# Heavy-duty electric cylinder, 300 mm stroke

**Who needs it**
- Builders of presses, lifts and valve drives who want to replace hydraulic cylinders.
- They order from our catalogue and fit their own servo motor.
- Volume: 120 a year.

**Performance**
- Push and pull 112 kN over a 300 mm stroke.
- At least 75 mm/s at full force.
- Full power for up to 40 % of the time.
- 500,000 single strokes at full force.
- A 50 kg tool may hang on the rod end. The machine's guides take other side loads.

**Motor, supplied by the customer**
- 70 N m at 1,500 rpm, with brake; 220 mm square, up to 400 mm long.
- Pilot 200 mm, four M12 on a 235 mm circle, plain shaft 42 mm, 116 mm long.

**Machine interfaces**
- Front mounting: 140 mm bore, eight M16 in two rows 220 mm apart, pitch 49 mm.
- Tools and clevises have an M48 x 2 female thread.
- The cabinet needs a signal when the rod overruns either end of the stroke: 24 V DC, one M12 four-pin plug.

**Size and mass**
- With motor, rod in: at most 1,050 mm long, 300 mm wide and 550 mm high.
- At most 250 kg without motor, for a workshop hoist.

**Environment and upkeep**
- Indoor halls, with coolant and hosing down: IP65 with the motor on.
- Regreasing from outside, on the machine.
- A missed end signal must not drive steel against steel.

**Our shop and suppliers**
- We weld, bend sheet, mill, grind, turn, cut gears and broach, but cannot grind gear teeth. Foundries, forges, moulders, extruders, laser cutters, hardeners and platers work for us locally.

# The design

## What the motor and the load dictate

**1. The drive train must be at least 76 % efficient.** The motor gives 70 N m × 157 rad/s = 11.0 kW. The work is 112 kN × 0.075 m/s = 8.4 kW. A sliding screw at about 50 % is out, so I take a ball screw and plan for 85 % overall.

**2. A reduction of 6 goes with a 20 mm lead.** Thrust is 2π × 70 × 6 × 0.85 / 0.020 = 112 kN. Speed is 1,500 / 6 × 20 / 60 = 83 mm/s. Without a reducer the lead would have to be 3.3 mm. Such a fine thread has no room for balls that carry 112 kN.

## Folding the drive to fit 1,050 mm

**3. The motor stands beside the barrel.** In line, the cylinder, reducer and a 400 mm motor come to about 1,420 mm. I put reducer and barrel on the same face of one rear plate, both pointing forward. A belt behind the plate joins them. The motor then ends 26 mm short of the front flange and adds no length.

**4. The belt runs one to one and a planetary stage does the reducing.**
- A 6:1 belt drive with a 28-tooth 14M pulley needs a 749 mm wheel, against 550 mm of height.
- A gear pair across 245 mm needs two 245 mm wheels. At 40 mm wide they weigh about 30 kg together and need an oil-tight case.
- Two 34-tooth pulleys at 245 mm centres suit the stock 966 mm belt. They leave room for a tensioning screw between reducer and barrel.
- Belt pull is 420 N m / 0.0758 m = 5.5 kN, on a belt 68 mm wide.

**5. Three planets share the torque.** The sun has 18 teeth, the planets 36 and the ring 90, at module 1.5: 1 + 90/18 = 6. Each mesh carries 70 / (3 × 0.0135) = 1.73 kN. A single spur pair with the same pinion would carry 5.2 kN. Two taper roller bearings, one each side of the gears, hold the carrier against the belt's pull.

## Carrying 112 kN both ways

**6. Screw.** 500,000 strokes of 15 turns are 7.5 million turns, which needs a dynamic rating of 112 × 7.5^(1/3) = 219 kN. A 63 x 20 screw with seven turns of 12.7 mm balls has 265 kN, good for 13 million turns.

**7. Thrust bearings.** The force reverses, so two steep taper roller bearings stand back to back and the lock nut sets their preload. With 7.5 kN from the tensioned belt on top of the thrust, the loaded one sees an equivalent 90 kN against a rating of 177 kN: (177/90)^(10/3) = 9.5 million turns, or about 630,000 strokes.

**8. Frame.** When the rod pushes, the screw pushes the bearing housing backwards. Eight M10 tie screws run from the rear plate through housing and cover into the barrel, and carry 14 kN each. Their 158 mm circle is the middle of the barrel's wall, 176 outside and 140 inside. Barrel stress is about 15 MPa at its ends.

**9. Rod.** It is chromed C45, 90 mm with a 68 mm bore, so the screw can run inside it. Its weakest section is the relief behind the M85 thread, 82 over 68 mm: 112,000 / 1,649 = 68 MPa. In the rod end, the 45 mm relief behind the M48 thread sees 70 MPa. Both reliefs have 1.5 mm corners because the stress reverses. Fatigue of reliefs and threads, and the tightening torques they need, have to be worked out before release.

**10. Stopping the nut from turning.** A square rod would do it, but standard ring seals do not fit one. Instead a slot in the piston runs on a bronze key along the top of the bore. At 420 N m and 64 mm radius the key takes 6.6 kN, about 5.5 MPa on its flank.

**11. The hanging tool.** With the rod out, 490 N at the tip puts about 1.9 kN on the nose bush. Over 90 × 40 mm that is 0.5 MPa, and greased bronze takes about 10 MPa.

## Ends of stroke, water and grease

**12. Signals and stops.** Two inductive switches look through the side walls at the rim of the nut's flange, across 2.8 mm. They trip 4 mm past each end of the stroke, which leaves 11 mm to a bonded polyurethane bumper.

**13. Sealing.** O-rings close the barrel's joints, the reducer's mounting face and middle joint, both faces of the motor adapter, and the rod end, and a gasket closes the belt housing. The adapter's rear ring must lie outside the adapter screws, whose holes open into the adapter. A reducer neck of 132 mm would leave 4 mm there, too little for a 2.8 mm groove, so the neck is 150 mm. Spots of adhesive hold the front ring until the motor is on. Copper rings seal the key screws. Rubber caps over the tie screws keep water out of the belt room. The barrel breathes through a hooded filter.

**14. Grease.** Nipples feed the thrust bearings and the nose bush. One plugged port reaches the key's nipple with the rod in, and the nut's with the rod 80 mm out. The reducer has a nipple in front of its gears and a plug behind them. The plug must be out while greasing, so that old grease leaves there and not past the seals. No nipple reaches the screw's tip bush inside the rod, so it is made of acetal with PTFE and runs dry.

**15. Motor joint.** The 42 mm shaft enters a slit hub, and a collar with one M10 screw squeezes it. A plugged port in the adapter's side admits the key.

## Making 120 sets a year

At this volume I machine from stock. Moulds and patterns would serve few pieces, and nearly every face needs machining anyway.
- **Turned C45:** bearing housing, bearing cover, seal retainer, rod and pulleys. Fits lie on common axes. The pulleys' grooves are milled.
- **Barrel:** thick C45 tube, turned and honed, with the key seat broached.
- **Milled C45:** rear plate, front flange and gear housing.
- **Milled or turned aluminium:** belt housing, input housing and motor adapter. Their 6.9 litres would weigh 35 kg more in steel and use up the mass limit.
- **Gears:** sun and planets hobbed in 16MnCr5 and case-hardened; ring broached in 42CrMo4. We cannot grind flanks, so they stay as cut, and on sun and planets as hardened.
- **Carrier and its plate:** the dowel holes are reamed through both halves together.
- **Bought:** ball screw, bearings, belt, seals, locking assemblies, switches, junction box and fasteners.

The switch leads run back along the barrel to a junction box under the reducer, with one M12 plug for the cabinet.

## Order of assembly

1. Bolt the piston to the nut. Fit guide bands and tip bush, then screw in the rod and lock it.
2. Slide on the barrel with its key, then the bearing cover.
3. Fit the thrust bearings and their housing, then seal, spacer and lock nut. Set the preload.
4. Add the rear plate, tie screws and caps, then front flange, seal retainer and rod end.
5. Build the reducer separately and bolt it on loosely.
6. Fit pulleys, locking assemblies and belt. Tension with the jack screw, tighten the reducer and close the belt housing.
7. Fit adapter with its two O-rings, collar, switches and grease fittings.

For a new belt, the belt housing and the rear pulley flange come off and the reducer is slackened; the barrel stays closed.

## Check against the brief

| Target | Verdict |
|---|---|
| 112 kN, push and pull | To be tested: calculated at 112 kN with 85 % efficiency, no reserve. If it falls short, the reduction must rise, to 6.6 at most to keep 75 mm/s |
| 300 mm stroke | Met, with 15 mm spare at each end |
| 75 mm/s at full force | Speed met: 83 mm/s at 1,500 rpm; the force at that speed is to be tested, as above |
| 40 % at full power | To be tested: 11 kW × 0.15 × 0.4 = 0.66 kW of heat |
| 500,000 strokes | To be tested: screw and thrust bearings reach it on paper; belt, gears, key and seals need a life run, and the threads of rod and rod end a fatigue sum before it |
| 50 kg tool | Met with its centre at the rod's tip: 0.5 MPa on the bush, rod out |
| 1,050 x 300 x 550 mm | Met only without the screw brake and end stops still to be added: about 953 x 257 x 455, with switch leads |
| 250 kg | Met only without the screw brake and end stops, on an estimate of 215 kg; to be weighed with them |
| Motor, flange, rod and plug interfaces | Met as drawn: motor pilot 200 mm, four M12 on 235 mm, bore for a 42 x 116 mm shaft; front pilot 140 mm, eight holes for M16 in rows 220 mm apart, pitch 49 mm; M48 x 2; one M12 four-pin plug |
| Overrun signals | Met: 4 mm past each end |
| IP65 | To be tested with a hose and the motor on: O-rings close both faces of the motor adapter too |
| Regreasing from outside | Met for screw, key, nose bush, thrust bearings and reducer; the screw's tip bush runs dry, and is to be tested for wear |
| Cushioned ends | Missed if the motor keeps driving at full force: 112 kN over 5 mm is 560 J, and a bumper takes about 130 J in 5 mm, estimated. At the rear the nut's screw heads then reach the cover's wall, so the customer's drive must cut its torque first. To be tested with the motor switched off. Both ends need stops, such as spring packs, that bring the driving motor to rest before steel meets steel. A plain spring reaches 2 × 112 = 224 kN in doing so, and more with the drive's momentum; their travel, which adds length, and the peak force on frame and drive have to be worked out |

Trade-offs I accept:
- Unground teeth leave about 7 arc-minutes of backlash, an estimate to be measured.
- The middle housing screws leave only 1.5 mm of wall and gasket beside the belt room. If water gets in there during the hose test, housing and plate must be wider.
- The thrust bearings wear out before the screw.

Open points, not yet in the model that follows:
- The motor's brake holds the load only through the belt, so a torn belt drops it, and we sell to lift builders. A spring-applied brake must act on the ball screw itself, close when the belt tears and stop the load in mid-fall, at the cost of length and a supply cable. Holding alone takes 112 kN × 0.020 m / 2π = 357 N m, so its torque must be well above that, and the drop until it bites has to be worked out.
- Screw brake and end stops: both hold up the release. They share 97 mm of length and about 35 kg; whether both fit is still to be checked.

design.py (build123d, millimetres) builds the pieces and their assembly, and ends with product, the parts list, where each made piece names the folder of its shop programs. Its other words: bodies: what moves as one, the first standing still; joins: how the copies of a body hold; joints: a tree, each at 0 in the pose drawn; stops: copies that meet at the end of a range; couples: gears, screws, belts and cables; cables: drawn only; order: each copy with the way it comes from, and how far; show: about six seconds of the product at work; stands: false if it is held, hung or bolted down; mounted: what a wall, door or bench holds; planet: wheels on a carrier; part_of: the larger machine; yearly: how many are made in a year; spec: the ratings, loads, sizes and flows of such a product; drives: what moves each axis; tools: tool points with their payload; unit: two parts of one bought reducer or screw; tolerances: datums, sizes and fits that matter, by piece. Part 1 of 3:

FILE: design.py
"""Heavy-duty parallel-drive electric cylinder: planetary reducer 6:1, toothed belt, heavy-load ball screw 63 x 20, stroke 300.

The rod points along +y, and y = 0 is the front face of the rear plate. Each piece is built with its axis along z and its top toward +y.
Names that end in _Y are places along the product; those that end in _Z are measured within their piece.
"""
import math

from build123d import *


# ---- Axes and ratings
ROD_HEIGHT = 90
BELT_CENTRES = 245
DRIVE_HEIGHT = ROD_HEIGHT + BELT_CENTRES
STROKE, SPARE = 300, 15  # the stroke, and the spare travel at each end up to the bumper
LEAD = 20
THRUST, MOTOR_TORQUE = 112000, 70  # N at the rod from N m at the input, at 85 % efficiency and in intermittent duty

# ---- Fits, edges and fasteners
PLAY = 0.08  # of a pilot, taken off the spigot
SLIP = 0.03  # of a hub on its shaft
PRESS = 0.02  # of a bearing's inner ring on its seat (m5), and of a pin in its hole
EDGE, LEAD_IN = 0.5, 1
PITCH = {4: 0.7, 5: 0.8, 6: 1, 8: 1.25, 10: 1.5, 12: 1.75}
CLEAR = {4: 4.5, 5: 5.5, 6: 6.6, 8: 9, 10: 11, 12: 13.5}
COUNTERBORE = {6: 11, 8: 14, 10: 17.5}
HEAD = {4: (7, 3), 5: (8.5, 4), 6: (10, 5), 8: (13, 6), 10: (16, 8), 12: (18, 10)}  # ISO 4762: head, hexagon
SUNK_HEAD = {5: (11.2, 3), 12: (26.9, 8)}  # ISO 10642: head, hexagon
WASHER_BORE, WASHER_D, WASHER_T = 13, 24, 2.5  # ISO 7089 M12
LOCK_WASHER = (12.2, 18, 2.5)  # DIN 7980 M12, pressed flat
DOWEL_D, DOWEL_L, DOWEL_SLIP, DOWEL_HOLE_L = 6, 20, 6.2, 13
DOWEL_SEAT = DOWEL_D - PRESS
DOWEL_OUT = 9  # a dowel stands so far out of the piece that it is pressed into
KEY_RING, PLUG_RING = (8.2, 12, 1), (16.2, 20, 1.5)  # DIN 7603 copper rings: bore, outside, thickness
PLUG_M, PLUG_PITCH = 16, 1.5  # DIN 908 plugs
CORD, GLAND_STEP, GLAND_L, CORD_SINK = 2, 3.2, 3, 1.6  # an O-ring lies in a counterbore round each spigot
GLAND_LEAD_L, GLAND_LEAD_ANGLE = 1, 30  # the counterbore's mouth is wider than the free ring
GLAND_LEAD = GLAND_LEAD_L * math.tan(math.radians(GLAND_LEAD_ANGLE))

# ---- Belt housing and rear plate
BOX_W, BOX_H = 200, 455
BOX_MIDDLE = BOX_H / 2 - ROD_HEIGHT
BOX_TOP = BOX_H - ROD_HEIGHT
PLATE_T, HOUSING_L = 30, 101
GASKET_T, GASKET_GAP = 0.5, 0.4
HOUSING_Y = -PLATE_T - GASKET_GAP
POCKET_W, POCKET_DEPTH = 160, 89
TENSION = 2  # the reducer slides so far each way in its slots to tension the belt
BOX_SCREW_X, BOX_SCREW_INSET, BOX_HOLE = 86, 15, 13  # M12, in holes of the fine series
BOX_MIDDLE_SCREW = (88, 268)  # across and high: the belt runs between this pair
BOX_SCREWS = [(side * x, row - ROD_HEIGHT) for x, row in ((BOX_SCREW_X, BOX_SCREW_INSET), BOX_MIDDLE_SCREW, (BOX_SCREW_X, BOX_H - BOX_SCREW_INSET)) for side in (-1, 1)]
BOX_DOWELS = [(side * 88, 90) for side in (-1, 1)]
PORT_M, PORT_SPOT, PORT_SPOT_DEPTH, PORT_Z, PORT_THREAD, PORT_PLUG_SINK = 10, 15, 1, 65 - HOUSING_L, 16, 2  # M10 x 1
PLATE_BORE, PLATE_SEAT_DEPTH = 100, 9
SEAT_DEPTH, SEAT_PLAY, FRAME_THREAD = 21, 0.2, 20  # for the reducer's pilot and screws
FACE_RING_D, FACE_GROOVE_W, FACE_GROOVE_DEPTH = 172, 2.8, 1.5

# ---- Barrel and its joints
BARREL_D, BARREL_L = 176, 495
BARREL_BORE = 140
FLANGE_Y = 642
BARREL_Y = FLANGE_Y - BARREL_L  # bearing cover and bearing housing carry the barrel's line on to the plate
SPIGOT_L = 8
TIE_CIRCLE, TIE_COUNT, TIE_SINK, TIE_THREAD = 158, 8, 17, 23  # M10
CAP_D, CAP_T = 19, 6  # sealing caps keep water that follows the tie screws out of the belt room
BARREL_DOWEL = (0, -TIE_CIRCLE / 2)
KEY_W, KEY_H, KEY_L, KEY_SEAT, KEY_Y = 20, 12, 450, 70.5, 170  # the guide key lies in a seat at the top of the bore
KEY_PITCH, KEY_SCREWS, KEY_SINK, KEY_EDGE = 70, 7, 12, 0.3  # the row runs on under the reducer
KEY_SCREW_YS = [FLANGE_Y - 34 - k * KEY_PITCH for k in range(KEY_SCREWS)]
SIDE_SPOT, SIDE_FLAT = 22, 86.3  # spot faces for switches and fittings

# ---- Thrust bearings
# Two steep taper roller bearings stand back to back, preloaded by the lock nut. Their pressure centres lie 94 apart and take the belt's pull too.
# Full thrust with 7.5 kN from the belt loads one with 90 kN, against its rating of 177: 9 million turns.
THRUST_BORE, THRUST_D, THRUST_W, THRUST_CUP = THRUST_SIZE = 60, 130, 33.5, 22
THRUST_ROLLERS, THRUST_CONE = (15, 19, 26, 16, 15), (2.5, 27.5, 2)  # as TAPER_ROLLERS and TAPER_CONE
THRUST_CUP_EDGE = 2.5  # the corner at the cup's wide face, ISO 355
THRUST_Y, RIB_W, RIB_BORE = 7, 12, 110  # the cups bear on a rib in the housing
RIB_ROOT_R = 1.5  # the thrust bends the rib to and fro; the cups' corners clear this radius
RIB_Y = THRUST_Y + THRUST_W
SHOULDER_Y = RIB_Y + RIB_W + THRUST_W
CARTRIDGE_L = 74
COVER_L = BARREL_Y - CARTRIDGE_L
COVER_WALL_Y, COVER_WALL_T, COVER_BORE, COVER_ROOM = SHOULDER_Y + 2, 14, 78, 136  # the nut's flange backs into the cover's room
SCREW_SEAL = (85, THRUST_D, 12)
BEARING_GREASE_Y, GREASE_WAY = 12, 5
SPACER_L, LOCK_NUT_D, LOCK_NUT_L, LOCK_NUT_PITCH = 17, 85, 18, 2

# ---- Bumpers: bonded rings of polyurethane, 95 Shore A; each takes about 130 J in 5 mm
BUMPER_L, BUMPER_SINK, BUMPER_PLAY = 15, 2, 0.2
REAR_BUMPER_D, REAR_BUMPER_BORE, FRONT_BUMPER_D, FRONT_BUMPER_BORE = 102, 82, 136, 121
REAR_BUMPER_Y = COVER_WALL_Y + COVER_WALL_T - BUMPER_SINK
FRONT_BUMPER_Y = FLANGE_Y - SPIGOT_L + BUMPER_SINK - BUMPER_L

# ---- Heavy-load ball screw 63 x 20
# Seven turns of 12.7 balls give 265 kN (ISO 3408-5): 13 million turns, or 880,000 whole strokes, at full thrust.
SCREW_D, SCREW_COLLAR, COLLAR_END_Y, TRACK_Y, TIP_Y = 63, 76, 98, 110, 632
BALL_D, BALL_CIRCLE, TRACK_R, BALLS_A_TURN, LOADED_TURNS = 12.7, 66, 6.6, 15, 7
TIP_D, TIP_L = 40, 22
NUT_Y, NUT_D, NUT_L = REAR_BUMPER_Y + BUMPER_L + SPARE, 105, 175
NUT_FLANGE_D, NUT_FLANGE_T, NUT_FLATS, NUT_CIRCLE, NUT_NIPPLE_L = 135, 28, 110, 120, 6
NUT_ANGLES = [middle + side * angle for middle in (0, 180) for side in (-1, 1) for angle in (15, 33, 51)]  # M8

# ---- Piston and rod
PISTON_Y = NUT_Y + NUT_FLANGE_T
PISTON_D, PISTON_NECK_L, PISTON_HUB, PISTON_ALL, PISTON_THREAD = 139, 20, 118, 184, 20  # the neck follows the nut's flange into the cover
PISTON_L = FRONT_BUMPER_Y - SPARE - STROKE - PISTON_Y
PISTON_ROOM = NUT_L - NUT_FLANGE_T + 1
PISTON_ROOT_R = 2  # the thrust passes from sleeve to hub round the floor of the nut's room
BAND_W, BAND_T, BAND_PLAY, BAND_GAP, BAND_ZS = 15, 1.5, 0.2, 26, (26, 127)
SLOT_PLAY, SLOT_FLOOR, AIR_SLOT_W, AIR_SLOT_FLOOR, SET_SCREW_Z = 0.1, 57.5, 18, 58, 166
SLOT_GREASE_Z, SLOT_POCKET, SLOT_MOUTH, SLOT_NIPPLE_SINK = 66, 24, 3, 1  # pockets in the slot's flanks carry grease along the key
SLOT_POCKET_ZS = (-SLOT_MOUTH, SLOT_GREASE_Z, PISTON_L + SLOT_MOUTH)  # the outer two ease the slot's ends
GREASE_GROOVE_D = 108
VENT_D, VENT_Z = 5, PISTON_ROOM + 4  # the hollow rod breathes through the hub, between the nut and its own end
ROD_D, ROD_BORE, ROD_L, ROD_PLAY = 90, 68, 442, 0.1  # f7 once it carries 25 microns of chrome
SEAL_LEAD_L, SEAL_LEAD_ANGLE = 3, 20  # the seals slide on over this bevel
ROD_THREAD, ROD_THREAD_L, ROD_PILOT, FINE_PITCH = 85, 24, 7, 2
RELIEF_W, RELIEF_STEP, RELIEF_OVER, RELIEF_ROOT_R = 5, 3, 0.6, 1.5  # thread reliefs
ROD_Y = PISTON_Y + PISTON_ALL - ROD_PILOT - ROD_THREAD_L
ROD_END_Y = ROD_Y + ROD_L
PLUG_THREAD, PLUG_L, PLUG_ROOM, PLUG_RELIEF = 72, 36, 43, 3  # an O-ring lies in the relief
END_COLLAR_D, END_COLLAR_T, END_FLATS = 84, 12, 75
END_THREAD, END_L = 48, 54  # M48 x 2 for a clevis or a tool
TIP_PLAY, TIP_PRESS, TIP_NOTCH, TIP_NOTCHES = 0.6, 0.08, 8, 3  # the acetal bush grows by 0.35 when hot
TIP_BUSH_L = TIP_L - 0.3  # the end washer bears on steel
END_WASHER_D, END_WASHER_T, END_HOLE_THREAD = 66, 14, 26

# ---- Front flange and nose
FLANGE_W, FLANGE_H, FLANGE_T = 250, 180, 50
MOUNT_HOLE, MOUNT_SPAN, MOUNT_PITCH, MOUNT_ROWS = 17.5, 220, 49, 4  # for M16
FLANGE_BORE, FLANGE_ROOM, FLANGE_SINK = 110, 120, 12  # the piston's hub runs into the room
NOSE_Y = FLANGE_Y + FLANGE_T
PILOT_D, PILOT_L, NOSE_L, NOSE_SPIGOT = 140, 20, 43, 27  # the pilot centres the cylinder in the machine
NOSE_CIRCLE, NOSE_COUNT, NOSE_SINK, NOSE_THREAD = 124, 6, 7, 14  # M6
BUSH_D, BUSH_L, BUSH_PRESS, BUSH_GROOVE_W, BUSH_GROOVE_D, BUSH_GROOVE_ZS = 100, 48, 0.09, 4, 92, (14, 30)
BUSH_WAIST_ZS = (BUSH_GROOVE_ZS[0], BUSH_GROOVE_ZS[-1] + BUSH_GROOVE_W)
BUSH_BORE = ROD_D + 0.07  # closes to 90 as the bush is pressed in
NOSE_BORE, NOSE_MOUTH, LIP_PRESS = 91, 94, 0.8
ROD_SEAL_D, ROD_SEAL_H, ROD_SEAL_GROOVE, ROD_SEAL_Z, WIPER_D, WIPER_H, WIPER_Z = 100, 6, 7, 24, 98, 5, 35
NOSE_GREASE_Z = BUSH_GROOVE_ZS[0] + BUSH_GROOVE_W / 2 - NOSE_SPIGOT  # grease reaches the bush through flange and retainer
NOSE_WELL, NOSE_WELL_DEPTH, FEED_HOLE, FEED_GROOVE_W, FEED_GROOVE_DEPTH = 18, 11, 3, 4, 1  # the nipple stands in a well in the flange's side

# ---- Belt drive, 14M profile
BELT_PITCH, BELT_W, PULLEY_TEETH = 14, 68, 34  # the stock length 966 fits these pulleys; it pulls 5.5 kN
BELT_TEETH = PULLEY_TEETH + 2 * BELT_CENTRES // BELT_PITCH
BELT_LAND, BELT_BACK, TOOTH_R, TOOTH_DROP = 1.4, 2.5, 4.3, 1.6
PULLEY_PD = PULLEY_TEETH * BELT_PITCH / math.pi
PULLEY_D = PULLEY_PD - 2 * BELT_LAND
PULLEY_W, GROOVE_R, GROOVE_TIP = 72, 4.9, 1.2
PULLEY_Y = -36 - PULLEY_W
SHAFT_END_D, SHAFT_END_Y = 55, PULLEY_Y + 9  # of the screw and of the reducer alike
LOCKER_D, LOCKER_L, LOCKER_CIRCLE, LOCKER_SCREWS, LOCKER_Z = 85, 41, 70, 8, 12  # a keyless locking assembly holds each pulley without play
RECESS_DEPTH = LOCKER_Z + LOCKER_L + 1
RIM_D, RIM_BORE, RIM_T, RIM_CIRCLE, RIM_COUNT, RIM_THREAD = 156, 90, 4, 110, 6, 11  # the flanges of the lower pulley, M5

# ---- Reducer, outside
FRAME, FRAME_CORNER_D, FRAME_FLANGE_T = 180, 240, 17.5
RELIEF_AT, RELIEF_R, RELIEF_BEVEL = 62, 8, 3
FRAME_SCREW_SQUARE = 152  # 215 circle
FRAME_PILOT, FRAME_PILOT_L = 160, 20
GEAR_HOUSING_L, INPUT_L, NECK_L = 88, 40, 18
NECK_D, NECK_SPIGOT_D, NECK_SPIGOT_L = 150, 95, 7
CASE_SCREWS = [(a * u, b * v) for u, v in ((48, 78), (78, 48)) for a in (-1, 1) for b in (-1, 1)]  # M8
CASE_SINK, CASE_THREAD, CASE_SPIGOT_L = 9, 17, 7
ADAPTER_W, ADAPTER_L, ADAPTER_CORNER = 215, 70, 15
ADAPTER_Y = GEAR_HOUSING_L + INPUT_L + NECK_L
ADAPTER_RING_D, MOTOR_RING_D = 142, 207  # the O-rings at the adapter's two faces; the first lies outside the adapter screws
ADAPTER_ROOM, ADAPTER_FLOOR, ADAPTER_CIRCLE, ADAPTER_COUNT, ADAPTER_THREAD = 150, 14, 115, 6, 19  # M8
MOTOR_PILOT, MOTOR_PILOT_L, MOTOR_CIRCLE, MOTOR_THREAD, MOTOR_SHAFT = 200, 7, 235, 27, 42  # for a servo motor of frame 220 with four M12
MOTOR_SHAFT_L, MOTOR_FIT = 116, 0.04  # from the motor's flange; the hub's bore is F7
MOTOR_SCREW_GAP = 13  # the motor's screws wait in their holes
CLAMP_PORT_THREAD = 15

# ---- Belt tensioner: a jack screw lifts the reducer in its slots
JACK_W, JACK_H, JACK_T, JACK_SINK, JACK_GAP, JACK_SCREW_SPAN, JACK_THREAD = 62, 22, 34, 3, 7, 40, 16  # its block, held by two M8
JACK_M, JACK_L, JACK_Y, JACK_HEAD_H, JACK_NUT_H, JACK_FLATS = 10, 45, 20, 6.4, 5, 16
JACK_TIP = BELT_CENTRES - FRAME / 2
JACK_AT = JACK_TIP - JACK_GAP - JACK_H / 2

# ---- Reducer, inside
MODULE, SUN_TEETH, PLANET_TEETH, PLANETS, BACKLASH = 1.5, 18, 36, 3, 0.04  # the flanks stay as hobbed and hardened, where a gear maker would grind them
RING_TEETH = SUN_TEETH + 2 * PLANET_TEETH
RATIO = 1 + RING_TEETH / SUN_TEETH
ORBIT = MODULE * (SUN_TEETH + PLANET_TEETH) / 2
GEAR_Y, GEAR_W, PLANET_W, PLANET_WASHER_T = 36, 33, 30.8, 1
REDUCER_GREASE_Y, REDUCER_DRAIN_Y = 75, 26  # grease enters in front of the gears and leaves behind them
RING_D, RING_CIRCLE, RING_COUNT, RING_THREAD, RING_DOWEL = 164, 152, 8, 13.5, (0, 76)  # M6
PIN_D, PIN_L, PIN_DEPTH, NEEDLE_D, NEEDLE_W, PLANET_WASHER_D = 20, 50, 9, 26, 30, 35
PLANET_BORE = NEEDLE_D - PRESS  # N6 for a drawn cup
TAPER_BORE, TAPER_D, TAPER_T, TAPER_CUP = TAPER_SIZE = 70, 110, 25, 19
TAPER_ROLLERS = (9, 15, 15, 24, 10.5)  # diameter, length, lean, count, height of their middle
TAPER_CONE = (0.5, 20, LEAD_IN)  # its small face, its rib, the chamfer of its bore
TAPER_Y, TAPER_SHOULDER, TAPER_RELIEF = -5, 80, 98
TAPER_SEAT, CARRIER_SEAT_Y = TAPER_BORE + PRESS, TAPER_Y - LEAD_IN
SHIM_BORE, SHIM_D, SHIM_T = 98, 109.6, 1  # it sets the taper bearings, and is ground from thicker sheet to suit the measured stack
OUTPUT_SEAL = (65, 90, 10)  # both seals run on tracks that the bearings pass without touching
CARRIER_D, CARRIER_T, CARRIER_ROOM, POST_CLEAR, POST_BORE, POST_CIRCLE, POST_THREAD = 130, 14, 136, 61, 56, 102, 19
CARRIER_PLATE_T, CARRIER_PLATE_BORE, CARRIER_HUB_BORE, POST_SINK = 12, 36, 58, 6.6
POST_DOWEL_D, POST_DOWEL_L, POST_DOWEL_DEPTH = 8, 24, 15  # one in each post carries the rear bearing's load across the joint
POST_DOWEL_SEAT, POST_DOWEL_STOCK = POST_DOWEL_D - PRESS, 0.02  # the stock is left for a hand reamer that goes through both halves
REAR_TAPER_Y = GEAR_Y + GEAR_W + CARRIER_PLATE_T + 2
INPUT_BEARING, INPUT_BEARING_Y, INPUT_SEAL = (60, 95, 18), 120, (58, 80, 8)
SHAFT_CLIP, HUB_CLIP, BORE_CLIP = (57, 2, 2.15), (49, 2, 2.15), (98.5, 3, 3.15)  # DIN 471 and 472: groove, thickness, groove width
SUN_NECK, SUN_BODY, SUN_SHOULDER, SUN_SHOULDER_L, SUN_HUB = 23, 54, 68, 5, 52
SUN_BODY_Y, SUN_TRACK_Y, SUN_END_Y, SLIT_W, SLIT_L = 92, 144, 202, 2, 38
SUN_BORE, SUN_BORE_Y, SUN_RELIEF_W = MOTOR_SHAFT + MOTOR_FIT, ADAPTER_Y + ADAPTER_L - MOTOR_SHAFT_L - 3, 3
COLLAR_D, COLLAR_W, COLLAR_SCREW_AT, COLLAR_SEAT = 92, 24, 35, 17  # its M10 screw lies in a counterbore, and is tightened to 80 N m
COLLAR_FLAT = 41.5  # from the axis, opposite the screw: it balances the collar
COLLAR_Y = 171  # between a shoulder and a circlip, so that its screw stays at the port

# ---- Limit switches and fittings
SWITCH_M, SWITCH_DEPTH, SWITCH_L = 12, 16, 24
SWITCH_ROOM_W = 24  # a groove in the cover, as wide across as the barrel's bore, leaves the rear switch flush like the front one
TRIP = 4  # past each end of the stroke; from its top speed of 2,000 rpm the motor stops the rod in 5.5 mm more
SWITCH_YS = (NUT_Y - TRIP, NUT_Y + NUT_FLANGE_T + STROKE + TRIP)  # they see the rim of the nut's flange
NIPPLE_M, NIPPLE_THREAD, BREATHER_M, BREATHER_Y = 8, 8, 12, 400
GREASE_PORT_Y = PISTON_Y + SLOT_GREASE_Z  # through this port a needle nozzle reaches the key's nipple with the rod home, and the nut's with the rod 80 out
JUNCTION_X, JUNCTION_HEIGHT, JUNCTION_SIZE, JUNCTION_SCREWS, JUNCTION_THREAD, JUNCTION_GLANDS = 66, 211, (64, 36, 26), 48, 10, 18
CLIP_YS, CLIP_THREAD, CLIP_SPOT, LEAD_D = (230, 370), 9, 34, 4


# ---- Sketches and cutters that several pieces share
def half_section(*corners):
    """The half section of a turned piece. A corner is (diameter, z) or (diameter, z, chamfer)."""
    with BuildSketch(Plane.XZ) as section:
        Polygon(*[(d / 2, z) for d, z, *_ in corners], align=None)
        for d, z, size in [corner for corner in corners if len(corner) == 3]:
            chamfer(vertices().sort_by_distance((d / 2, z, 0))[0], size)
    return section.sketch


def ring_section(bore, d, start, end, edge=0):
    """The half section of a plain ring, or of a groove."""
    return half_section(*[(*corner, edge) if edge else corner for corner in ((bore, start), (d, start), (d, end), (bore, end))])


def relief_section(thread, start):
    """The half section of a round-cornered relief behind a male thread that carries the thrust."""
    with BuildSketch(Plane.XZ) as section:
        with Locations(((thread - RELIEF_STEP) / 2, start)):
            RectangleRounded(RELIEF_W, RELIEF_W, RELIEF_ROOT_R, align=Align.MIN)
    return section.sketch


def gland(bore, face, way):
    """The corners of an O-ring's counterbore, from its mouth in the face to the bore; way: 1 or -1, into the piece."""
    d, floor = bore + GLAND_STEP, face + way * GLAND_L
    return [(d + 2 * GLAND_LEAD, face), (d, face + way * GLAND_LEAD_L), (d, floor), (bore, floor, EDGE)]


def circle_points(d, count, start=0):
    return [polar(d / 2, start + 360 * k / count) for k in range(count)]


def polar(r, angle):
    return r * math.cos(math.radians(angle)), r * math.sin(math.radians(angle))


def square_points(side, up=0):
    return [(a * side / 2, up + b * side / 2) for a, b in ((1, 1), (-1, 1), (-1, -1), (1, -1))]


def on_front(z, points):
    """Places on a face that looks along +z: what is put there points into the face."""
    return [Pos(x, y, z) for x, y in points]


def on_back(z, points):
    return [Pos(x, y, z) * Rot(180, 0, 0) for x, y in points]


def on_side(angle, r, z, across=0):
    """A place on the round side, at that angle from +x and at r from the axis."""
    return Rot(0, 0, angle) * Pos(r, across, z) * Rot(0, 90, 0)


def tap_drill(m, pitch=None):
    return round(m - (pitch or PITCH[m]) + 0.01, 1)


def tap_drill_depth(m, depth, pitch=None):
    return depth + math.ceil(3 * (pitch or PITCH[m]))


def stepped_hole(*steps):
    """A cutter along -z from its face: (diameter, depth) for each step."""
    with BuildPart() as hole:
        for d, depth in steps:
            Cylinder(d / 2, depth, align=(Align.CENTER, Align.CENTER, Align.MAX))
    return hole.part


def tapped_hole(m, depth):
    return stepped_hole((m, depth), (tap_drill(m), tap_drill_depth(m, depth)))


def sunk_hole(m, sink, through):
    return stepped_hole((COUNTERBORE[m], sink), (CLEAR[m], through))


def gear_outline(teeth, tip=1.0, root=1.25, thin=BACKLASH):
    """Involute teeth of 20 degrees, one of them on +x; tip and root are in modules from the pitch circle."""
    pitch_r = MODULE * teeth / 2
    base_r, tip_r, root_r = pitch_r * math.cos(math.radians(20)), pitch_r + tip * MODULE, pitch_r - root * MODULE
    involute = lambda r: math.sqrt(max((r / base_r) ** 2 - 1, 0)) - math.acos(min(base_r / r, 1))
    half = lambda r: math.degrees((math.pi * MODULE / 2 - thin) / (2 * pitch_r) + involute(pitch_r) - involute(r))
    low = max(base_r, root_r)
    radii = [low + (tip_r - low) * k / 4 for k in range(5)]
    with BuildSketch() as outline:
        with BuildLine():
            for middle in [360 * k / teeth for k in range(teeth)]:
                for side in (-1, 1):
                    Spline(*[polar(r, middle + side * half(r)) for r in radii])
                    if root_r < low:
                        Line(polar(root_r, middle + side * half(low)), polar(low, middle + side * half(low)))
                ThreePointArc(*[polar(tip_r, middle + side * half(tip_r)) for side in (-1, 0, 1)])
                ThreePointArc(*[polar(root_r, middle + a) for a in (half(low), 180 / teeth, 360 / teeth - half(low))])
        make_face()
    return outline.sketch


def cut_corners(w, h, corner, up=0):
    with BuildSketch() as outline:
        with Locations((0, up)):
            Rectangle(w, h)
        chamfer(vertices(), corner)
    return outline.sketch


def upright_slot(w, low, high):
    """A slot with round ends about y = low and y = high."""
    with BuildSketch() as outline:
        with Locations((0, (low + high) / 2)):
            SlotCenterToCenter(high - low, w, rotation=90)
    return outline.sketch


def box_outline():
    return cut_corners(BOX_W, BOX_H, EDGE, BOX_MIDDLE)


def belt_pocket():
    return upright_slot(POCKET_W, 0, BELT_CENTRES + TENSION)


def reducer_seat():
    return upright_slot(FRAME_PILOT + SEAT_PLAY, BELT_CENTRES - TENSION, BELT_CENTRES + TENSION)


def jack_outline(play=0):
    with BuildSketch() as outline:
        SlotOverall(JACK_W + play, JACK_H + play)
    return outline.sketch


def key_outline():
    with BuildSketch() as outline:
        Rectangle(KEY_L, KEY_W - SLIP, align=(Align.MIN, Align.CENTER))
        chamfer(vertices(), LEAD_IN)
    return outline.sketch


def frame_flange():
    with BuildSketch() as outline:
        Rectangle(FRAME, FRAME)
        Circle(FRAME_CORNER_D / 2, mode=Mode.INTERSECT)
    return outline.sketch


def frame_body():
    """The reducer's square section, relieved at its corners for the screws."""
    with BuildSketch() as outline:
        Rectangle(FRAME, 2 * RELIEF_AT)
        Rectangle(2 * RELIEF_AT, FRAME)
        chamfer([v for v in vertices() if max(abs(v.X), abs(v.Y)) > RELIEF_AT + 1], RELIEF_BEVEL)
        fillet([v for v in vertices() if max(abs(v.X), abs(v.Y)) < RELIEF_AT + 1], RELIEF_R)
    return outline.sketch


def pulley_outline():
    """Round-tooth grooves; one of them lies on +x."""
    with BuildSketch() as outline:
        Circle(PULLEY_D / 2)
        with PolarLocations(PULLEY_D / 2 - TOOTH_DROP + GROOVE_R, PULLEY_TEETH):
            SlotCenterToCenter(2 * GROOVE_R, 2 * GROOVE_R, mode=Mode.SUBTRACT)
        fillet([v for v in vertices() if math.hypot(v.X, v.Y) > PULLEY_D / 2 - 0.01 and abs(v.Y) > 0.01], GROOVE_TIP)
    return outline.sketch


def carrier_posts():
    with BuildSketch() as outline:
        Circle(CARRIER_D / 2)
        Circle(POST_BORE / 2, mode=Mode.SUBTRACT)
        with Locations(*PIN_POINTS):
            Circle(POST_CLEAR / 2, mode=Mode.SUBTRACT)
    return outline.sketch


TIE_POINTS = circle_points(TIE_CIRCLE, TIE_COUNT, 180 / TIE_COUNT)
NUT_POINTS = [polar(NUT_CIRCLE / 2, angle) for angle in NUT_ANGLES]
NOSE_POINTS = circle_points(NOSE_CIRCLE, NOSE_COUNT, 180 / NOSE_COUNT)
MOUNT_POINTS = [(side * MOUNT_SPAN / 2, (k - (MOUNT_ROWS - 1) / 2) * MOUNT_PITCH) for side in (-1, 1) for k in range(MOUNT_ROWS)]
RIM_POINTS = circle_points(RIM_CIRCLE, RIM_COUNT)
RING_POINTS = circle_points(RING_CIRCLE, RING_COUNT, 180 / RING_COUNT)
PIN_POINTS = circle_points(2 * ORBIT, PLANETS)
POST_POINTS = [p for side in (-15, 15) for p in circle_points(POST_CIRCLE, PLANETS, 60 + side)]
POST_DOWELS = circle_points(POST_CIRCLE, PLANETS, 180 / PLANETS)
ADAPTER_POINTS = circle_points(ADAPTER_CIRCLE, ADAPTER_COUNT)
MOTOR_POINTS = circle_points(MOTOR_CIRCLE, 4, 45)
JUNCTION_POINTS = [(JUNCTION_X + side * JUNCTION_SCREWS / 2, JUNCTION_HEIGHT - ROD_HEIGHT) for side in (-1, 1)]
JACK_POINTS = [(side * JACK_SCREW_SPAN / 2, JACK_AT) for side in (-1, 1)]
TIP_POINTS = circle_points(ROD_BORE, TIP_NOTCHES, 90)
DRIVE_PULLEY_TURN = 180 / PULLEY_TEETH  # the belt has an odd number of teeth


# ---- Belt box
def make_belt_housing():
    with BuildPart() as housing:
        extrude(box_outline(), -HOUSING_L)
        chamfer(edges().group_by(Axis.Z)[0] + edges().group_by(Axis.Z)[-1], EDGE)
        extrude(belt_pocket(), -POCKET_DEPTH, mode=Mode.SUBTRACT)
        with Locations(*BOX_SCREWS):
            Hole(BOX_HOLE / 2)
        with Locations(*BOX_DOWELS):
            Hole(DOWEL_SLIP / 2, DOWEL_HOLE_L)
        with Locations(on_side(90, BOX_TOP, PORT_Z)):  # port for looking at the belt
            add(stepped_hole((PORT_SPOT, PORT_SPOT_DEPTH), (PORT_M, PORT_THREAD), (tap_drill(PORT_M, 1), BOX_TOP - BELT_CENTRES)), mode=Mode.SUBTRACT)
    return housing.part


def make_housing_gasket():
    with BuildPart() as gasket:
        extrude(box_outline(), GASKET_T)
        extrude(belt_pocket(), GASKET_T, mode=Mode.SUBTRACT)
        with Locations(*BOX_SCREWS):
            Hole(BOX_HOLE / 2)
        with Locations(*BOX_DOWELS):
            Hole(CLEAR[6] / 2)
    return gasket.part


def make_rear_plate():
    with BuildPart() as plate:
        extrude(box_outline(), -PLATE_T)
        chamfer(edges().group_by(Axis.Z)[0] + edges().group_by(Axis.Z)[-1], EDGE)
        extrude(reducer_seat(), -SEAT_DEPTH, mode=Mode.SUBTRACT)
        chamfer(faces().sort_by(Axis.Z)[-1].inner_wires()[0].edges(), EDGE)
        revolve(half_section((0, 0), *gland(BARREL_BORE, 0, -1), (BARREL_BORE, -PLATE_SEAT_DEPTH), (0, -PLATE_SEAT_DEPTH)), mode=Mode.SUBTRACT)
        with Locations((0, 0), (0, BELT_CENTRES)):
            Hole(PLATE_BORE / 2)
        extrude(Pos(0, JACK_AT) * jack_outline(SEAT_PLAY), -JACK_SINK, mode=Mode.SUBTRACT)
        with Locations(*on_front(-JACK_SINK, JACK_POINTS)):
            add(tapped_hole(8, JACK_THREAD), mode=Mode.SUBTRACT)
        with BuildSketch():  # groove for the O-ring under the reducer
            with Locations((0, BELT_CENTRES)):
                Circle((FACE_RING_D + FACE_GROOVE_W) / 2)
                Circle((FACE_RING_D - FACE_GROOVE_W) / 2, mode=Mode.SUBTRACT)
        extrude(amount=-FACE_GROOVE_DEPTH, mode=Mode.SUBTRACT)
        with Locations(*BOX_SCREWS):
            Hole(12 / 2)
        with Locations(*square_points(FRAME_SCREW_SQUARE, BELT_CENTRES)):  # blind, as the belt room lies behind them
            add(tapped_hole(12, FRAME_THREAD), mode=Mode.SUBTRACT)
        with Locations(*JUNCTION_POINTS):
            add(tapped_hole(4, JUNCTION_THREAD), mode=Mode.SUBTRACT)
        with Locations(BARREL_DOWEL):
            Hole(DOWEL_SLIP / 2, DOWEL_HOLE_L)
        with Locations(*on_back(-PLATE_T, TIE_POINTS)):
            add(stepped_hole((CAP_D, TIE_SINK), (CLEAR[10], PLATE_T)), mode=Mode.SUBTRACT)
        with Locations(*on_back(-PLATE_T, BOX_DOWELS)):
            add(stepped_hole((DOWEL_SEAT, DOWEL_HOLE_L)), mode=Mode.SUBTRACT)
    return plate.part


def make_jack_block():
    with BuildPart() as block:
        extrude(Plane.XY.offset(-JACK_SINK) * jack_outline(), JACK_SINK + JACK_T)
        chamfer(edges().group_by(Axis.Z)[0] + edges().group_by(Axis.Z)[-1], EDGE)
        with Locations(*[(x, 0) for x, _ in JACK_POINTS]):
            Hole(CLEAR[8] / 2)
        with Locations(on_side(90, JACK_H / 2, JACK_Y)):
            Hole(JACK_M / 2)
    return block.part


def make_drive_pulley():
    with BuildPart() as pulley:
        extrude(pulley_outline(), PULLEY_W)
        revolve(half_section((0, 0), (LOCKER_D + 2 * LEAD_IN, 0), (LOCKER_D, LEAD_IN), (LOCKER_D, RECESS_DEPTH), (SHAFT_END_D, RECESS_DEPTH), (SHAFT_END_D, PULLEY_W - EDGE),
                             (SHAFT_END_D + 2 * EDGE, PULLEY_W), (0, PULLEY_W)), mode=Mode.SUBTRACT)
    return pulley.part


def make_screw_pulley():
    with BuildPart() as pulley:
        add(make_drive_pulley())
        with Locations(*on_back(0, RIM_POINTS), *on_front(PULLEY_W, RIM_POINTS)):
            add(tapped_hole(5, RIM_THREAD), mode=Mode.SUBTRACT)
    return pulley.part


def make_pulley_flange():
    with BuildPart() as flange:
        revolve(ring_section(RIM_BORE, RIM_D, 0, RIM_T))
        with Locations(*on_front(RIM_T, RIM_POINTS)):
            CounterSinkHole(CLEAR[5] / 2, SUNK_HEAD[5][0] / 2, counter_sink_angle=90)
    return flange.part


def make_end_washer():
    sink = (SUNK_HEAD[12][0] - CLEAR[12]) / 2
    with BuildPart() as washer:
        revolve(half_section((CLEAR[12], 0), (END_WASHER_D, 0, EDGE), (END_WASHER_D, END_WASHER_T, EDGE), (SUNK_HEAD[12][0], END_WASHER_T), (CLEAR[12], END_WASHER_T - sink)))
    return washer.part


# ---- Cylinder, fixed pieces
def make_bearing_cover():
    """It closes the bearing housing toward the barrel, and carries the rear bumper."""
    wall, end, spigot = COVER_WALL_Y - CARTRIDGE_L, COVER_L + SPIGOT_L, BARREL_BORE - PLAY
    room, seat, switch = wall + COVER_WALL_T, REAR_BUMPER_Y - CARTRIDGE_L, SWITCH_YS[0] - CARTRIDGE_L
    with BuildPart() as cover:
        revolve(half_section(*gland(BARREL_BORE, 0, 1), (BARREL_BORE, wall), (COVER_BORE, wall, EDGE), (COVER_BORE, seat), (REAR_BUMPER_D, seat), (REAR_BUMPER_D, room, EDGE),
                             (COVER_ROOM, room), (COVER_ROOM, end, EDGE), (spigot, end, LEAD_IN), (spigot, COVER_L), (BARREL_D, COVER_L, EDGE), (BARREL_D, 0, EDGE)))
        revolve(ring_section(COVER_ROOM - 1, BARREL_BORE, switch - SWITCH_ROOM_W / 2, switch + SWITCH_ROOM_W / 2), mode=Mode.SUBTRACT)
        with Locations(*TIE_POINTS):
            Hole(CLEAR[10] / 2)
        with Locations(*on_back(0, [BARREL_DOWEL])):
            add(stepped_hole((DOWEL_SLIP, DOWEL_HOLE_L)), mode=Mode.SUBTRACT)
        with Locations(*on_front(COVER_L, [BARREL_DOWEL])):
            add(stepped_hole((DOWEL_SEAT, DOWEL_HOLE_L)), mode=Mode.SUBTRACT)
        with Locations(on_side(0, BARREL_D / 2, switch)):
            add(stepped_hole((SIDE_SPOT, BARREL_D / 2 - SIDE_FLAT), (SWITCH_M, BARREL_D / 2)), mode=Mode.SUBTRACT)
    return cover.part


def make_bearing_housing():
    end, spigot, spot = CARTRIDGE_L + SPIGOT_L, BARREL_BORE - PLAY, BARREL_D / 2 - SIDE_FLAT
    with BuildPart() as housing:
        revolve(half_section((THRUST_D, -SPIGOT_L, LEAD_IN), (spigot, -SPIGOT_L, LEAD_IN), (spigot, 0), (BARREL_D, 0, EDGE), (BARREL_D, CARTRIDGE_L, EDGE), (spigot, CARTRIDGE_L),
                             (spigot, end, LEAD_IN), (THRUST_D, end, LEAD_IN), (THRUST_D, RIB_Y + RIB_W), (RIB_BORE, RIB_Y + RIB_W, EDGE), (RIB_BORE, RIB_Y, EDGE), (THRUST_D, RIB_Y)))
        for z in (RIB_Y, RIB_Y + RIB_W):
            fillet(edges().filter_by(GeomType.CIRCLE).sort_by_distance((THRUST_D / 2, 0, z))[0], RIB_ROOT_R)
        with Locations(*TIE_POINTS):
            Hole(CLEAR[10] / 2)
        with Locations(*on_back(0, [BARREL_DOWEL]), *on_front(CARTRIDGE_L, [BARREL_DOWEL])):
            add(stepped_hole((DOWEL_SEAT, DOWEL_HOLE_L)), mode=Mode.SUBTRACT)
        with Locations(on_side(180, BARREL_D / 2, BEARING_GREASE_Y)):  # grease enters behind the bearings and leaves through them into the barrel
            add(stepped_hole((SIDE_SPOT, spot), (NIPPLE_M, spot + NIPPLE_THREAD), (tap_drill(NIPPLE_M, 1), spot + tap_drill_depth(NIPPLE_M, NIPPLE_THREAD, 1)),
                             (GREASE_WAY, BARREL_D / 2)), mode=Mode.SUBTRACT)
    return housing.part


def make_bearing_shim():
    with BuildPart() as shim:
        revolve(ring_section(SHIM_BORE, SHIM_D, 0, SHIM_T))
    return shim.part


def make_barrel():
    spot, wall = BARREL_D / 2 - SIDE_FLAT, (BARREL_D - BARREL_BORE) / 2 + 1
    with BuildPart() as barrel:
        revolve(half_section((BARREL_D, 0, EDGE), (BARREL_D, BARREL_L, EDGE), *gland(BARREL_BORE, BARREL_L, -1), *reversed(gland(BARREL_BORE, 0, 1))))
        Box(KEY_W, KEY_SEAT, BARREL_L, align=(Align.CENTER, Align.MIN, Align.MIN), mode=Mode.SUBTRACT)
        with Locations(*on_back(0, TIE_POINTS), *on_front(BARREL_L, TIE_POINTS)):
            add(tapped_hole(10, TIE_THREAD), mode=Mode.SUBTRACT)
        with Locations(*on_back(0, [BARREL_DOWEL]), *on_front(BARREL_L, [BARREL_DOWEL])):
            add(stepped_hole((DOWEL_SLIP, DOWEL_HOLE_L)), mode=Mode.SUBTRACT)
        with Locations(*[on_side(90, BARREL_D / 2, y - BARREL_Y) for y in KEY_SCREW_YS]):
            add(sunk_hole(8, KEY_SINK, wall), mode=Mode.SUBTRACT)
        for angle, y, m in [(0, SWITCH_YS[1], SWITCH_M), (180, GREASE_PORT_Y, PLUG_M), (180, BREATHER_Y, BREATHER_M)]:
            with Locations(on_side(angle, BARREL_D / 2, y - BARREL_Y)):
                add(stepped_hole((SIDE_SPOT, spot), (m, wall)), mode=Mode.SUBTRACT)
        with Locations(*[on_side(0, BARREL_D / 2, y - BARREL_Y) for y in CLIP_YS]):  # for the cable clips
            add(stepped_hole((CLIP_SPOT, spot), (4, spot + CLIP_THREAD), (tap_drill(4), spot + tap_drill_depth(4, CLIP_THREAD))), mode=Mode.SUBTRACT)
    return barrel.part


def make_guide_key():
    with BuildPart() as key:
        extrude(key_outline(), -KEY_H)
        chamfer(edges().group_by(Axis.Z)[0] + edges().group_by(Axis.Z)[-1], KEY_EDGE)
        with Locations(*[(y - KEY_Y, 0) for y in KEY_SCREW_YS]):
            Hole(8 / 2)
    return key.part


def make_front_flange():
    with BuildPart() as flange:
        extrude(cut_corners(FLANGE_W, FLANGE_H, LEAD_IN), FLANGE_T)
        with Locations(*MOUNT_POINTS):
            Hole(MOUNT_HOLE / 2)
        chamfer(edges().group_by(Axis.Z)[0] + edges().group_by(Axis.Z)[-1], EDGE)
        revolve(half_section((0, -SPIGOT_L), (BARREL_BORE - PLAY, -SPIGOT_L, LEAD_IN), (BARREL_BORE - PLAY, 0), (0, 0)))
        revolve(half_section((0, FLANGE_T), *gland(FLANGE_BORE, FLANGE_T, -1), (FLANGE_BORE, FLANGE_T - NOSE_SPIGOT), (FLANGE_ROOM, FLANGE_T - NOSE_SPIGOT),
                             (FLANGE_ROOM, BUMPER_SINK - SPIGOT_L), (FRONT_BUMPER_D, BUMPER_SINK - SPIGOT_L), (FRONT_BUMPER_D, -SPIGOT_L), (0, -SPIGOT_L)), mode=Mode.SUBTRACT)
        with Locations(*on_front(FLANGE_T, TIE_POINTS)):
            add(sunk_hole(10, FLANGE_SINK, FLANGE_T), mode=Mode.SUBTRACT)
        with Locations(*on_front(FLANGE_T, NOSE_POINTS)):
            add(tapped_hole(6, NOSE_THREAD), mode=Mode.SUBTRACT)
        with Locations(*on_back(0, [BARREL_DOWEL])):
            add(stepped_hole((DOWEL_SEAT, DOWEL_HOLE_L)), mode=Mode.SUBTRACT)
        with Locations(on_side(180, FLANGE_W / 2, FLANGE_T + NOSE_GREASE_Z)):  # grease way to the nose bush
            add(stepped_hole((NOSE_WELL, NOSE_WELL_DEPTH), (NIPPLE_M, NOSE_WELL_DEPTH + NIPPLE_THREAD), (tap_drill(NIPPLE_M, 1), FLANGE_W / 2)), mode=Mode.SUBTRACT)
    return flange.part


def make_seal_retainer():
    spigot, seat = FLANGE_BORE - PLAY, BUSH_L - NOSE_SPIGOT
    with BuildPart() as retainer:
        revolve(half_section((BUSH_D, -NOSE_SPIGOT, EDGE), (spigot, -NOSE_SPIGOT, LEAD_IN), (spigot, 0), (PILOT_D - SLIP, 0, EDGE), (PILOT_D - SLIP, PILOT_L, LEAD_IN),
                             (FLANGE_BORE, PILOT_L), (FLANGE_BORE, NOSE_L, LEAD_IN), (NOSE_MOUTH, NOSE_L), (NOSE_MOUTH, WIPER_Z), (NOSE_BORE, WIPER_Z), (NOSE_BORE, seat), (BUSH_D, seat)))
        revolve(ring_section(ROD_D, ROD_SEAL_D, ROD_SEAL_Z, ROD_SEAL_Z + ROD_SEAL_GROOVE), mode=Mode.SUBTRACT)
        revolve(ring_section(ROD_D, WIPER_D, WIPER_Z, WIPER_Z + WIPER_H), mode=Mode.SUBTRACT)
        revolve(ring_section(FLANGE_BORE - 2 * FEED_GROOVE_DEPTH, FLANGE_BORE, NOSE_GREASE_Z - FEED_GROOVE_W / 2, NOSE_GREASE_Z + FEED_GROOVE_W / 2), mode=Mode.SUBTRACT)
        with Locations(on_side(180, FLANGE_BORE / 2, NOSE_GREASE_Z)):
            Hole(FEED_HOLE / 2, FLANGE_BORE / 4)
        with Locations(*on_front(PILOT_L, NOSE_POINTS)):
            add(sunk_hole(6, NOSE_SINK, PILOT_L), mode=Mode.SUBTRACT)
    return retainer.part


def make_nose_bush():
    with BuildPart() as bush:
        revolve(ring_section(BUSH_BORE, BUSH_D + BUSH_PRESS, 0, BUSH_L, LEAD_IN))
        revolve(ring_section(BUSH_D - 2 * FEED_GROOVE_DEPTH, BUSH_D + 1, *BUSH_WAIST_ZS), mode=Mode.SUBTRACT)
        for z in BUSH_GROOVE_ZS:  # grease grooves, fed from the waist
            revolve(ring_section(ROD_D - 1, BUSH_GROOVE_D, z, z + BUSH_GROOVE_W), mode=Mode.SUBTRACT)
            with Locations(on_side(90, BUSH_D / 2, z + BUSH_GROOVE_W / 2)):
                Hole(FEED_HOLE / 2, BUSH_D / 4)
    return bush.part


def make_rear_bumper():
    with BuildPart() as bumper:
        revolve(ring_section(REAR_BUMPER_BORE, REAR_BUMPER_D - BUMPER_PLAY, 0, BUMPER_L, EDGE))
    return bumper.part


def make_front_bumper():
    with BuildPart() as bumper:
        revolve(ring_section(FRONT_BUMPER_BORE, FRONT_BUMPER_D - BUMPER_PLAY, 0, BUMPER_L, EDGE))
    return bumper.part


# ---- Cylinder, moving pieces
def make_bearing_spacer():
    with BuildPart() as spacer:
        revolve(half_section((THRUST_BORE + 0.1, 0, EDGE), (SCREW_SEAL[0], 0, EDGE), (SCREW_SEAL[0], SPACER_L, LEAD_IN), (THRUST_BORE + 0.1, SPACER_L, EDGE)))
    return spacer.part


def make_tip_bush():
    with BuildPart() as bush:
        revolve(ring_section(TIP_D - TIP_PRESS, ROD_BORE - TIP_PLAY, 0, TIP_BUSH_L, LEAD_IN))
        with Locations(*TIP_POINTS):  # air passes into the rod
            Hole(TIP_NOTCH / 2)
    return bush.part


def make_piston():
    shoulder = PISTON_ALL - ROD_PILOT
    with BuildPart() as piston:
        revolve(half_section((NUT_D, 0, EDGE), (NUT_FLANGE_D, 0, EDGE), (NUT_FLANGE_D, PISTON_NECK_L), (PISTON_D, PISTON_NECK_L, LEAD_IN), (PISTON_D, PISTON_L, LEAD_IN), (PISTON_HUB, PISTON_L),
                             (PISTON_HUB, PISTON_ALL, LEAD_IN), (ROD_D, PISTON_ALL, EDGE), (ROD_D, shoulder), (ROD_THREAD, shoulder), (ROD_THREAD, PISTON_ROOM), (NUT_D, PISTON_ROOM)))
        fillet(edges().filter_by(GeomType.CIRCLE).sort_by_distance((NUT_D / 2, 0, PISTON_ROOM))[0], PISTON_ROOT_R)
        for z in BAND_ZS:
            revolve(ring_section(BARREL_BORE - 2 * BAND_T, BARREL_BORE, z, z + BAND_W + BAND_PLAY), mode=Mode.SUBTRACT)
        with Locations((0, SLOT_FLOOR)):  # slot for the guide key
            Box(KEY_W + SLOT_PLAY, KEY_H, PISTON_ALL, align=(Align.CENTER, Align.MIN, Align.MIN), mode=Mode.SUBTRACT)
        with Locations(*[on_side(90, SLOT_FLOOR + KEY_H, z) for z in SLOT_POCKET_ZS]):
            add(stepped_hole((SLOT_POCKET, KEY_H)), mode=Mode.SUBTRACT)
        with Locations(on_side(180, PISTON_D / 2, SLOT_GREASE_Z)):  # grease goes from this nipple round the nut and up into the slot
            add(stepped_hole((NIPPLE_M, SLOT_NIPPLE_SINK + NIPPLE_THREAD), (tap_drill(NIPPLE_M, 1), PISTON_D / 2)), mode=Mode.SUBTRACT)
        revolve(ring_section(NUT_D - 1, GREASE_GROOVE_D, SLOT_GREASE_Z - GREASE_WAY / 2, SLOT_GREASE_Z + GREASE_WAY / 2), mode=Mode.SUBTRACT)
        with Locations(on_side(90, SLOT_FLOOR, SLOT_GREASE_Z)):
            Hole(FEED_HOLE / 2, NUT_D / 4)
        with Locations((AIR_SLOT_FLOOR, 0)):  # lets air pass, and keeps the piston out of the switches' sight
            Box(KEY_H, AIR_SLOT_W, PISTON_ALL, align=(Align.MIN, Align.CENTER, Align.MIN), mode=Mode.SUBTRACT)
        with Locations(*on_back(0, NUT_POINTS)):
            add(tapped_hole(8, PISTON_THREAD), mode=Mode.SUBTRACT)
        with Locations(on_side(90, PISTON_HUB / 2, SET_SCREW_Z)):
            Hole(8 / 2, PISTON_HUB / 4)
        with Locations(on_side(0, AIR_SLOT_FLOOR, VENT_Z)):
            Hole(VENT_D / 2, PISTON_HUB / 4)
    return piston.part


def make_rod():
    d, mouth = ROD_D - ROD_PLAY, PLUG_THREAD - RELIEF_STEP + GLAND_STEP
    tip = d - 2 * SEAL_LEAD_L * math.tan(math.radians(SEAL_LEAD_ANGLE))
    with BuildPart() as rod:
        revolve(half_section((ROD_BORE, 0, LEAD_IN), (ROD_THREAD, 0, 1.5), (ROD_THREAD, ROD_THREAD_L), (d, ROD_THREAD_L, EDGE), (d, ROD_L - SEAL_LEAD_L), (tip, ROD_L),
                             (mouth, ROD_L, EDGE), (mouth, ROD_L - PLUG_RELIEF), (PLUG_THREAD, ROD_L - PLUG_RELIEF), (PLUG_THREAD, ROD_L - PLUG_ROOM), (ROD_BORE, ROD_L - PLUG_ROOM)))
        revolve(relief_section(ROD_THREAD, ROD_THREAD_L - RELIEF_W), mode=Mode.SUBTRACT)
        revolve(ring_section(ROD_BORE, PLUG_THREAD + RELIEF_OVER, ROD_L - PLUG_ROOM, ROD_L - PLUG_ROOM + RELIEF_W), mode=Mode.SUBTRACT)
    return rod.part

def make_rod_end():
    with BuildPart() as end:
        revolve(half_section((0, -PLUG_L), (PLUG_THREAD, -PLUG_L, 1.5), (PLUG_THREAD, 0), (END_COLLAR_D, 0, EDGE), (END_COLLAR_D, END_COLLAR_T, LEAD_IN),
                             (END_THREAD, END_COLLAR_T), (END_THREAD, END_L, 2), (0, END_L)))
        revolve(ring_section(PLUG_THREAD - RELIEF_STEP, PLUG_THREAD + 1, -PLUG_RELIEF, 0), mode=Mode.SUBTRACT)
        revolve(relief_section(END_THREAD, END_COLLAR_T), mode=Mode.SUBTRACT)
        Box(END_FLATS, END_COLLAR_D, 2 * END_L, mode=Mode.INTERSECT)  # spanner flats
    return end.part


# ---- Reducer
def make_gear_housing():
    seal_d, seal_floor, cup = OUTPUT_SEAL[1], OUTPUT_SEAL[2] - FRAME_PILOT_L, TAPER_Y + TAPER_CUP
    with BuildPart() as housing:
        extrude(frame_flange(), FRAME_FLANGE_T)
        extrude(frame_body(), GEAR_HOUSING_L)
        revolve(half_section((0, -FRAME_PILOT_L), (FRAME_PILOT, -FRAME_PILOT_L, LEAD_IN), (FRAME_PILOT, 0), (0, 0)))
        revolve(half_section((0, -FRAME_PILOT_L), (seal_d + 2, -FRAME_PILOT_L), (seal_d, 1 - FRAME_PILOT_L), (seal_d, seal_floor), (TAPER_SHOULDER, seal_floor), (TAPER_SHOULDER, TAPER_Y - 2),
                             (TAPER_RELIEF, TAPER_Y - 2), (TAPER_RELIEF, TAPER_Y), (TAPER_D, TAPER_Y), (TAPER_D, cup + 1), (TAPER_D + 2, cup + 2), (CARRIER_ROOM, cup + 2),
                             (CARRIER_ROOM, GEAR_Y), (RING_D, GEAR_Y), *reversed(gland(RING_D, GEAR_HOUSING_L, -1)), (0, GEAR_HOUSING_L)), mode=Mode.SUBTRACT)
        with BuildSketch():  # slots for tensioning the belt
            with Locations(*square_points(FRAME_SCREW_SQUARE)):
                SlotCenterToCenter(2 * TENSION, CLEAR[12], rotation=90)
        extrude(amount=FRAME_FLANGE_T, mode=Mode.SUBTRACT)
        with Locations(*on_front(GEAR_HOUSING_L, CASE_SCREWS)):
            add(tapped_hole(8, CASE_THREAD), mode=Mode.SUBTRACT)
        with Locations(*on_front(GEAR_Y, RING_POINTS)):
            add(tapped_hole(6, RING_THREAD), mode=Mode.SUBTRACT)
        with Locations(on_side(180, FRAME / 2, REDUCER_GREASE_Y)):
            add(stepped_hole((NIPPLE_M, (FRAME - RING_D) / 2 + 1)), mode=Mode.SUBTRACT)
        with Locations(on_side(0, FRAME / 2, REDUCER_DRAIN_Y)):  # its plug is out while greasing
            add(stepped_hole((PLUG_M, CLAMP_PORT_THREAD), (tap_drill(PLUG_M, PLUG_PITCH), (FRAME - CARRIER_ROOM) / 2 + 1)), mode=Mode.SUBTRACT)
        with Locations(*on_front(GEAR_Y, [RING_DOWEL])):
            add(stepped_hole((DOWEL_SEAT, DOWEL_HOLE_L)), mode=Mode.SUBTRACT)
    return housing.part


def ring_teeth():
    """The room inside the ring gear; one of the ring's teeth lies on +x. They are shortened to clear the planets' root fillets."""
    return Rot(0, 0, 180 / RING_TEETH) * gear_outline(RING_TEETH, tip=1.25, root=0.85, thin=-BACKLASH)


def make_ring_gear():
    with BuildPart() as ring:
        revolve(half_section((0, 0), (RING_D - PLAY, 0, LEAD_IN), (RING_D - PLAY, GEAR_W, EDGE), (0, GEAR_W)))
        extrude(ring_teeth(), GEAR_W, dir=(0, 0, 1), mode=Mode.SUBTRACT)
        with Locations(*RING_POINTS):
            Hole(CLEAR[6] / 2)
        with Locations(RING_DOWEL):
            Hole(DOWEL_SLIP / 2)
    return ring.part


def make_planet_gear():
    with BuildPart() as planet:
        extrude(gear_outline(PLANET_TEETH), PLANET_W, dir=(0, 0, 1))
        Hole(PLANET_BORE / 2)
        chamfer([e for e in edges().filter_by(GeomType.CIRCLE) if e.radius < NEEDLE_D / 2 + 1], EDGE)
    return planet.part


def make_carrier():
    """The output shaft with the planet carrier on its end; z is the product's y."""
    step, back, top = PULLEY_Y + PULLEY_W, GEAR_Y - CARRIER_T, GEAR_Y + GEAR_W
    with BuildPart() as carrier:
        revolve(half_section((0, SHAFT_END_Y), (SHAFT_END_D - SLIP, SHAFT_END_Y, LEAD_IN), (SHAFT_END_D - SLIP, step), (OUTPUT_SEAL[0], step, 1.5), (OUTPUT_SEAL[0], CARRIER_SEAT_Y),
                             (TAPER_SEAT, CARRIER_SEAT_Y, LEAD_IN), (TAPER_SEAT, TAPER_Y + TAPER_T), (TAPER_SHOULDER, TAPER_Y + TAPER_T), (TAPER_SHOULDER, back), (CARRIER_D, back, EDGE),
                             (CARRIER_D, GEAR_Y), (0, GEAR_Y)))
        extrude(Plane.XY.offset(GEAR_Y) * carrier_posts(), GEAR_W)
        with Locations(*on_front(GEAR_Y, PIN_POINTS)):
            add(stepped_hole((PIN_D - PRESS, PIN_DEPTH)), mode=Mode.SUBTRACT)
        with Locations(*on_front(top, POST_POINTS)):
            add(tapped_hole(6, POST_THREAD), mode=Mode.SUBTRACT)
        with Locations(*on_front(top, POST_DOWELS)):
            add(stepped_hole((POST_DOWEL_SEAT, POST_DOWEL_DEPTH)), mode=Mode.SUBTRACT)
    return carrier.part


def make_carrier_plate():
    shoulder = REAR_TAPER_Y - GEAR_Y - GEAR_W
    end = shoulder + TAPER_T
    with BuildPart() as plate:
        revolve(half_section((CARRIER_PLATE_BORE, 0, EDGE), (CARRIER_D, 0, EDGE), (CARRIER_D, CARRIER_PLATE_T, EDGE), (TAPER_SHOULDER, CARRIER_PLATE_T), (TAPER_SHOULDER, shoulder),
                             (TAPER_SEAT, shoulder), (TAPER_SEAT, end, LEAD_IN), (CARRIER_HUB_BORE, end, EDGE), (CARRIER_HUB_BORE, shoulder + 1), (CARRIER_PLATE_BORE, shoulder + 1)))
        with Locations(*on_back(0, PIN_POINTS)):
            add(stepped_hole((PIN_D + SLIP, PIN_DEPTH)), mode=Mode.SUBTRACT)
        with Locations(*on_front(CARRIER_PLATE_T, POST_POINTS)):
            add(sunk_hole(6, POST_SINK, CARRIER_PLATE_T), mode=Mode.SUBTRACT)
        with Locations(*POST_DOWELS):
            Hole(POST_DOWEL_SEAT / 2)
    return plate.part
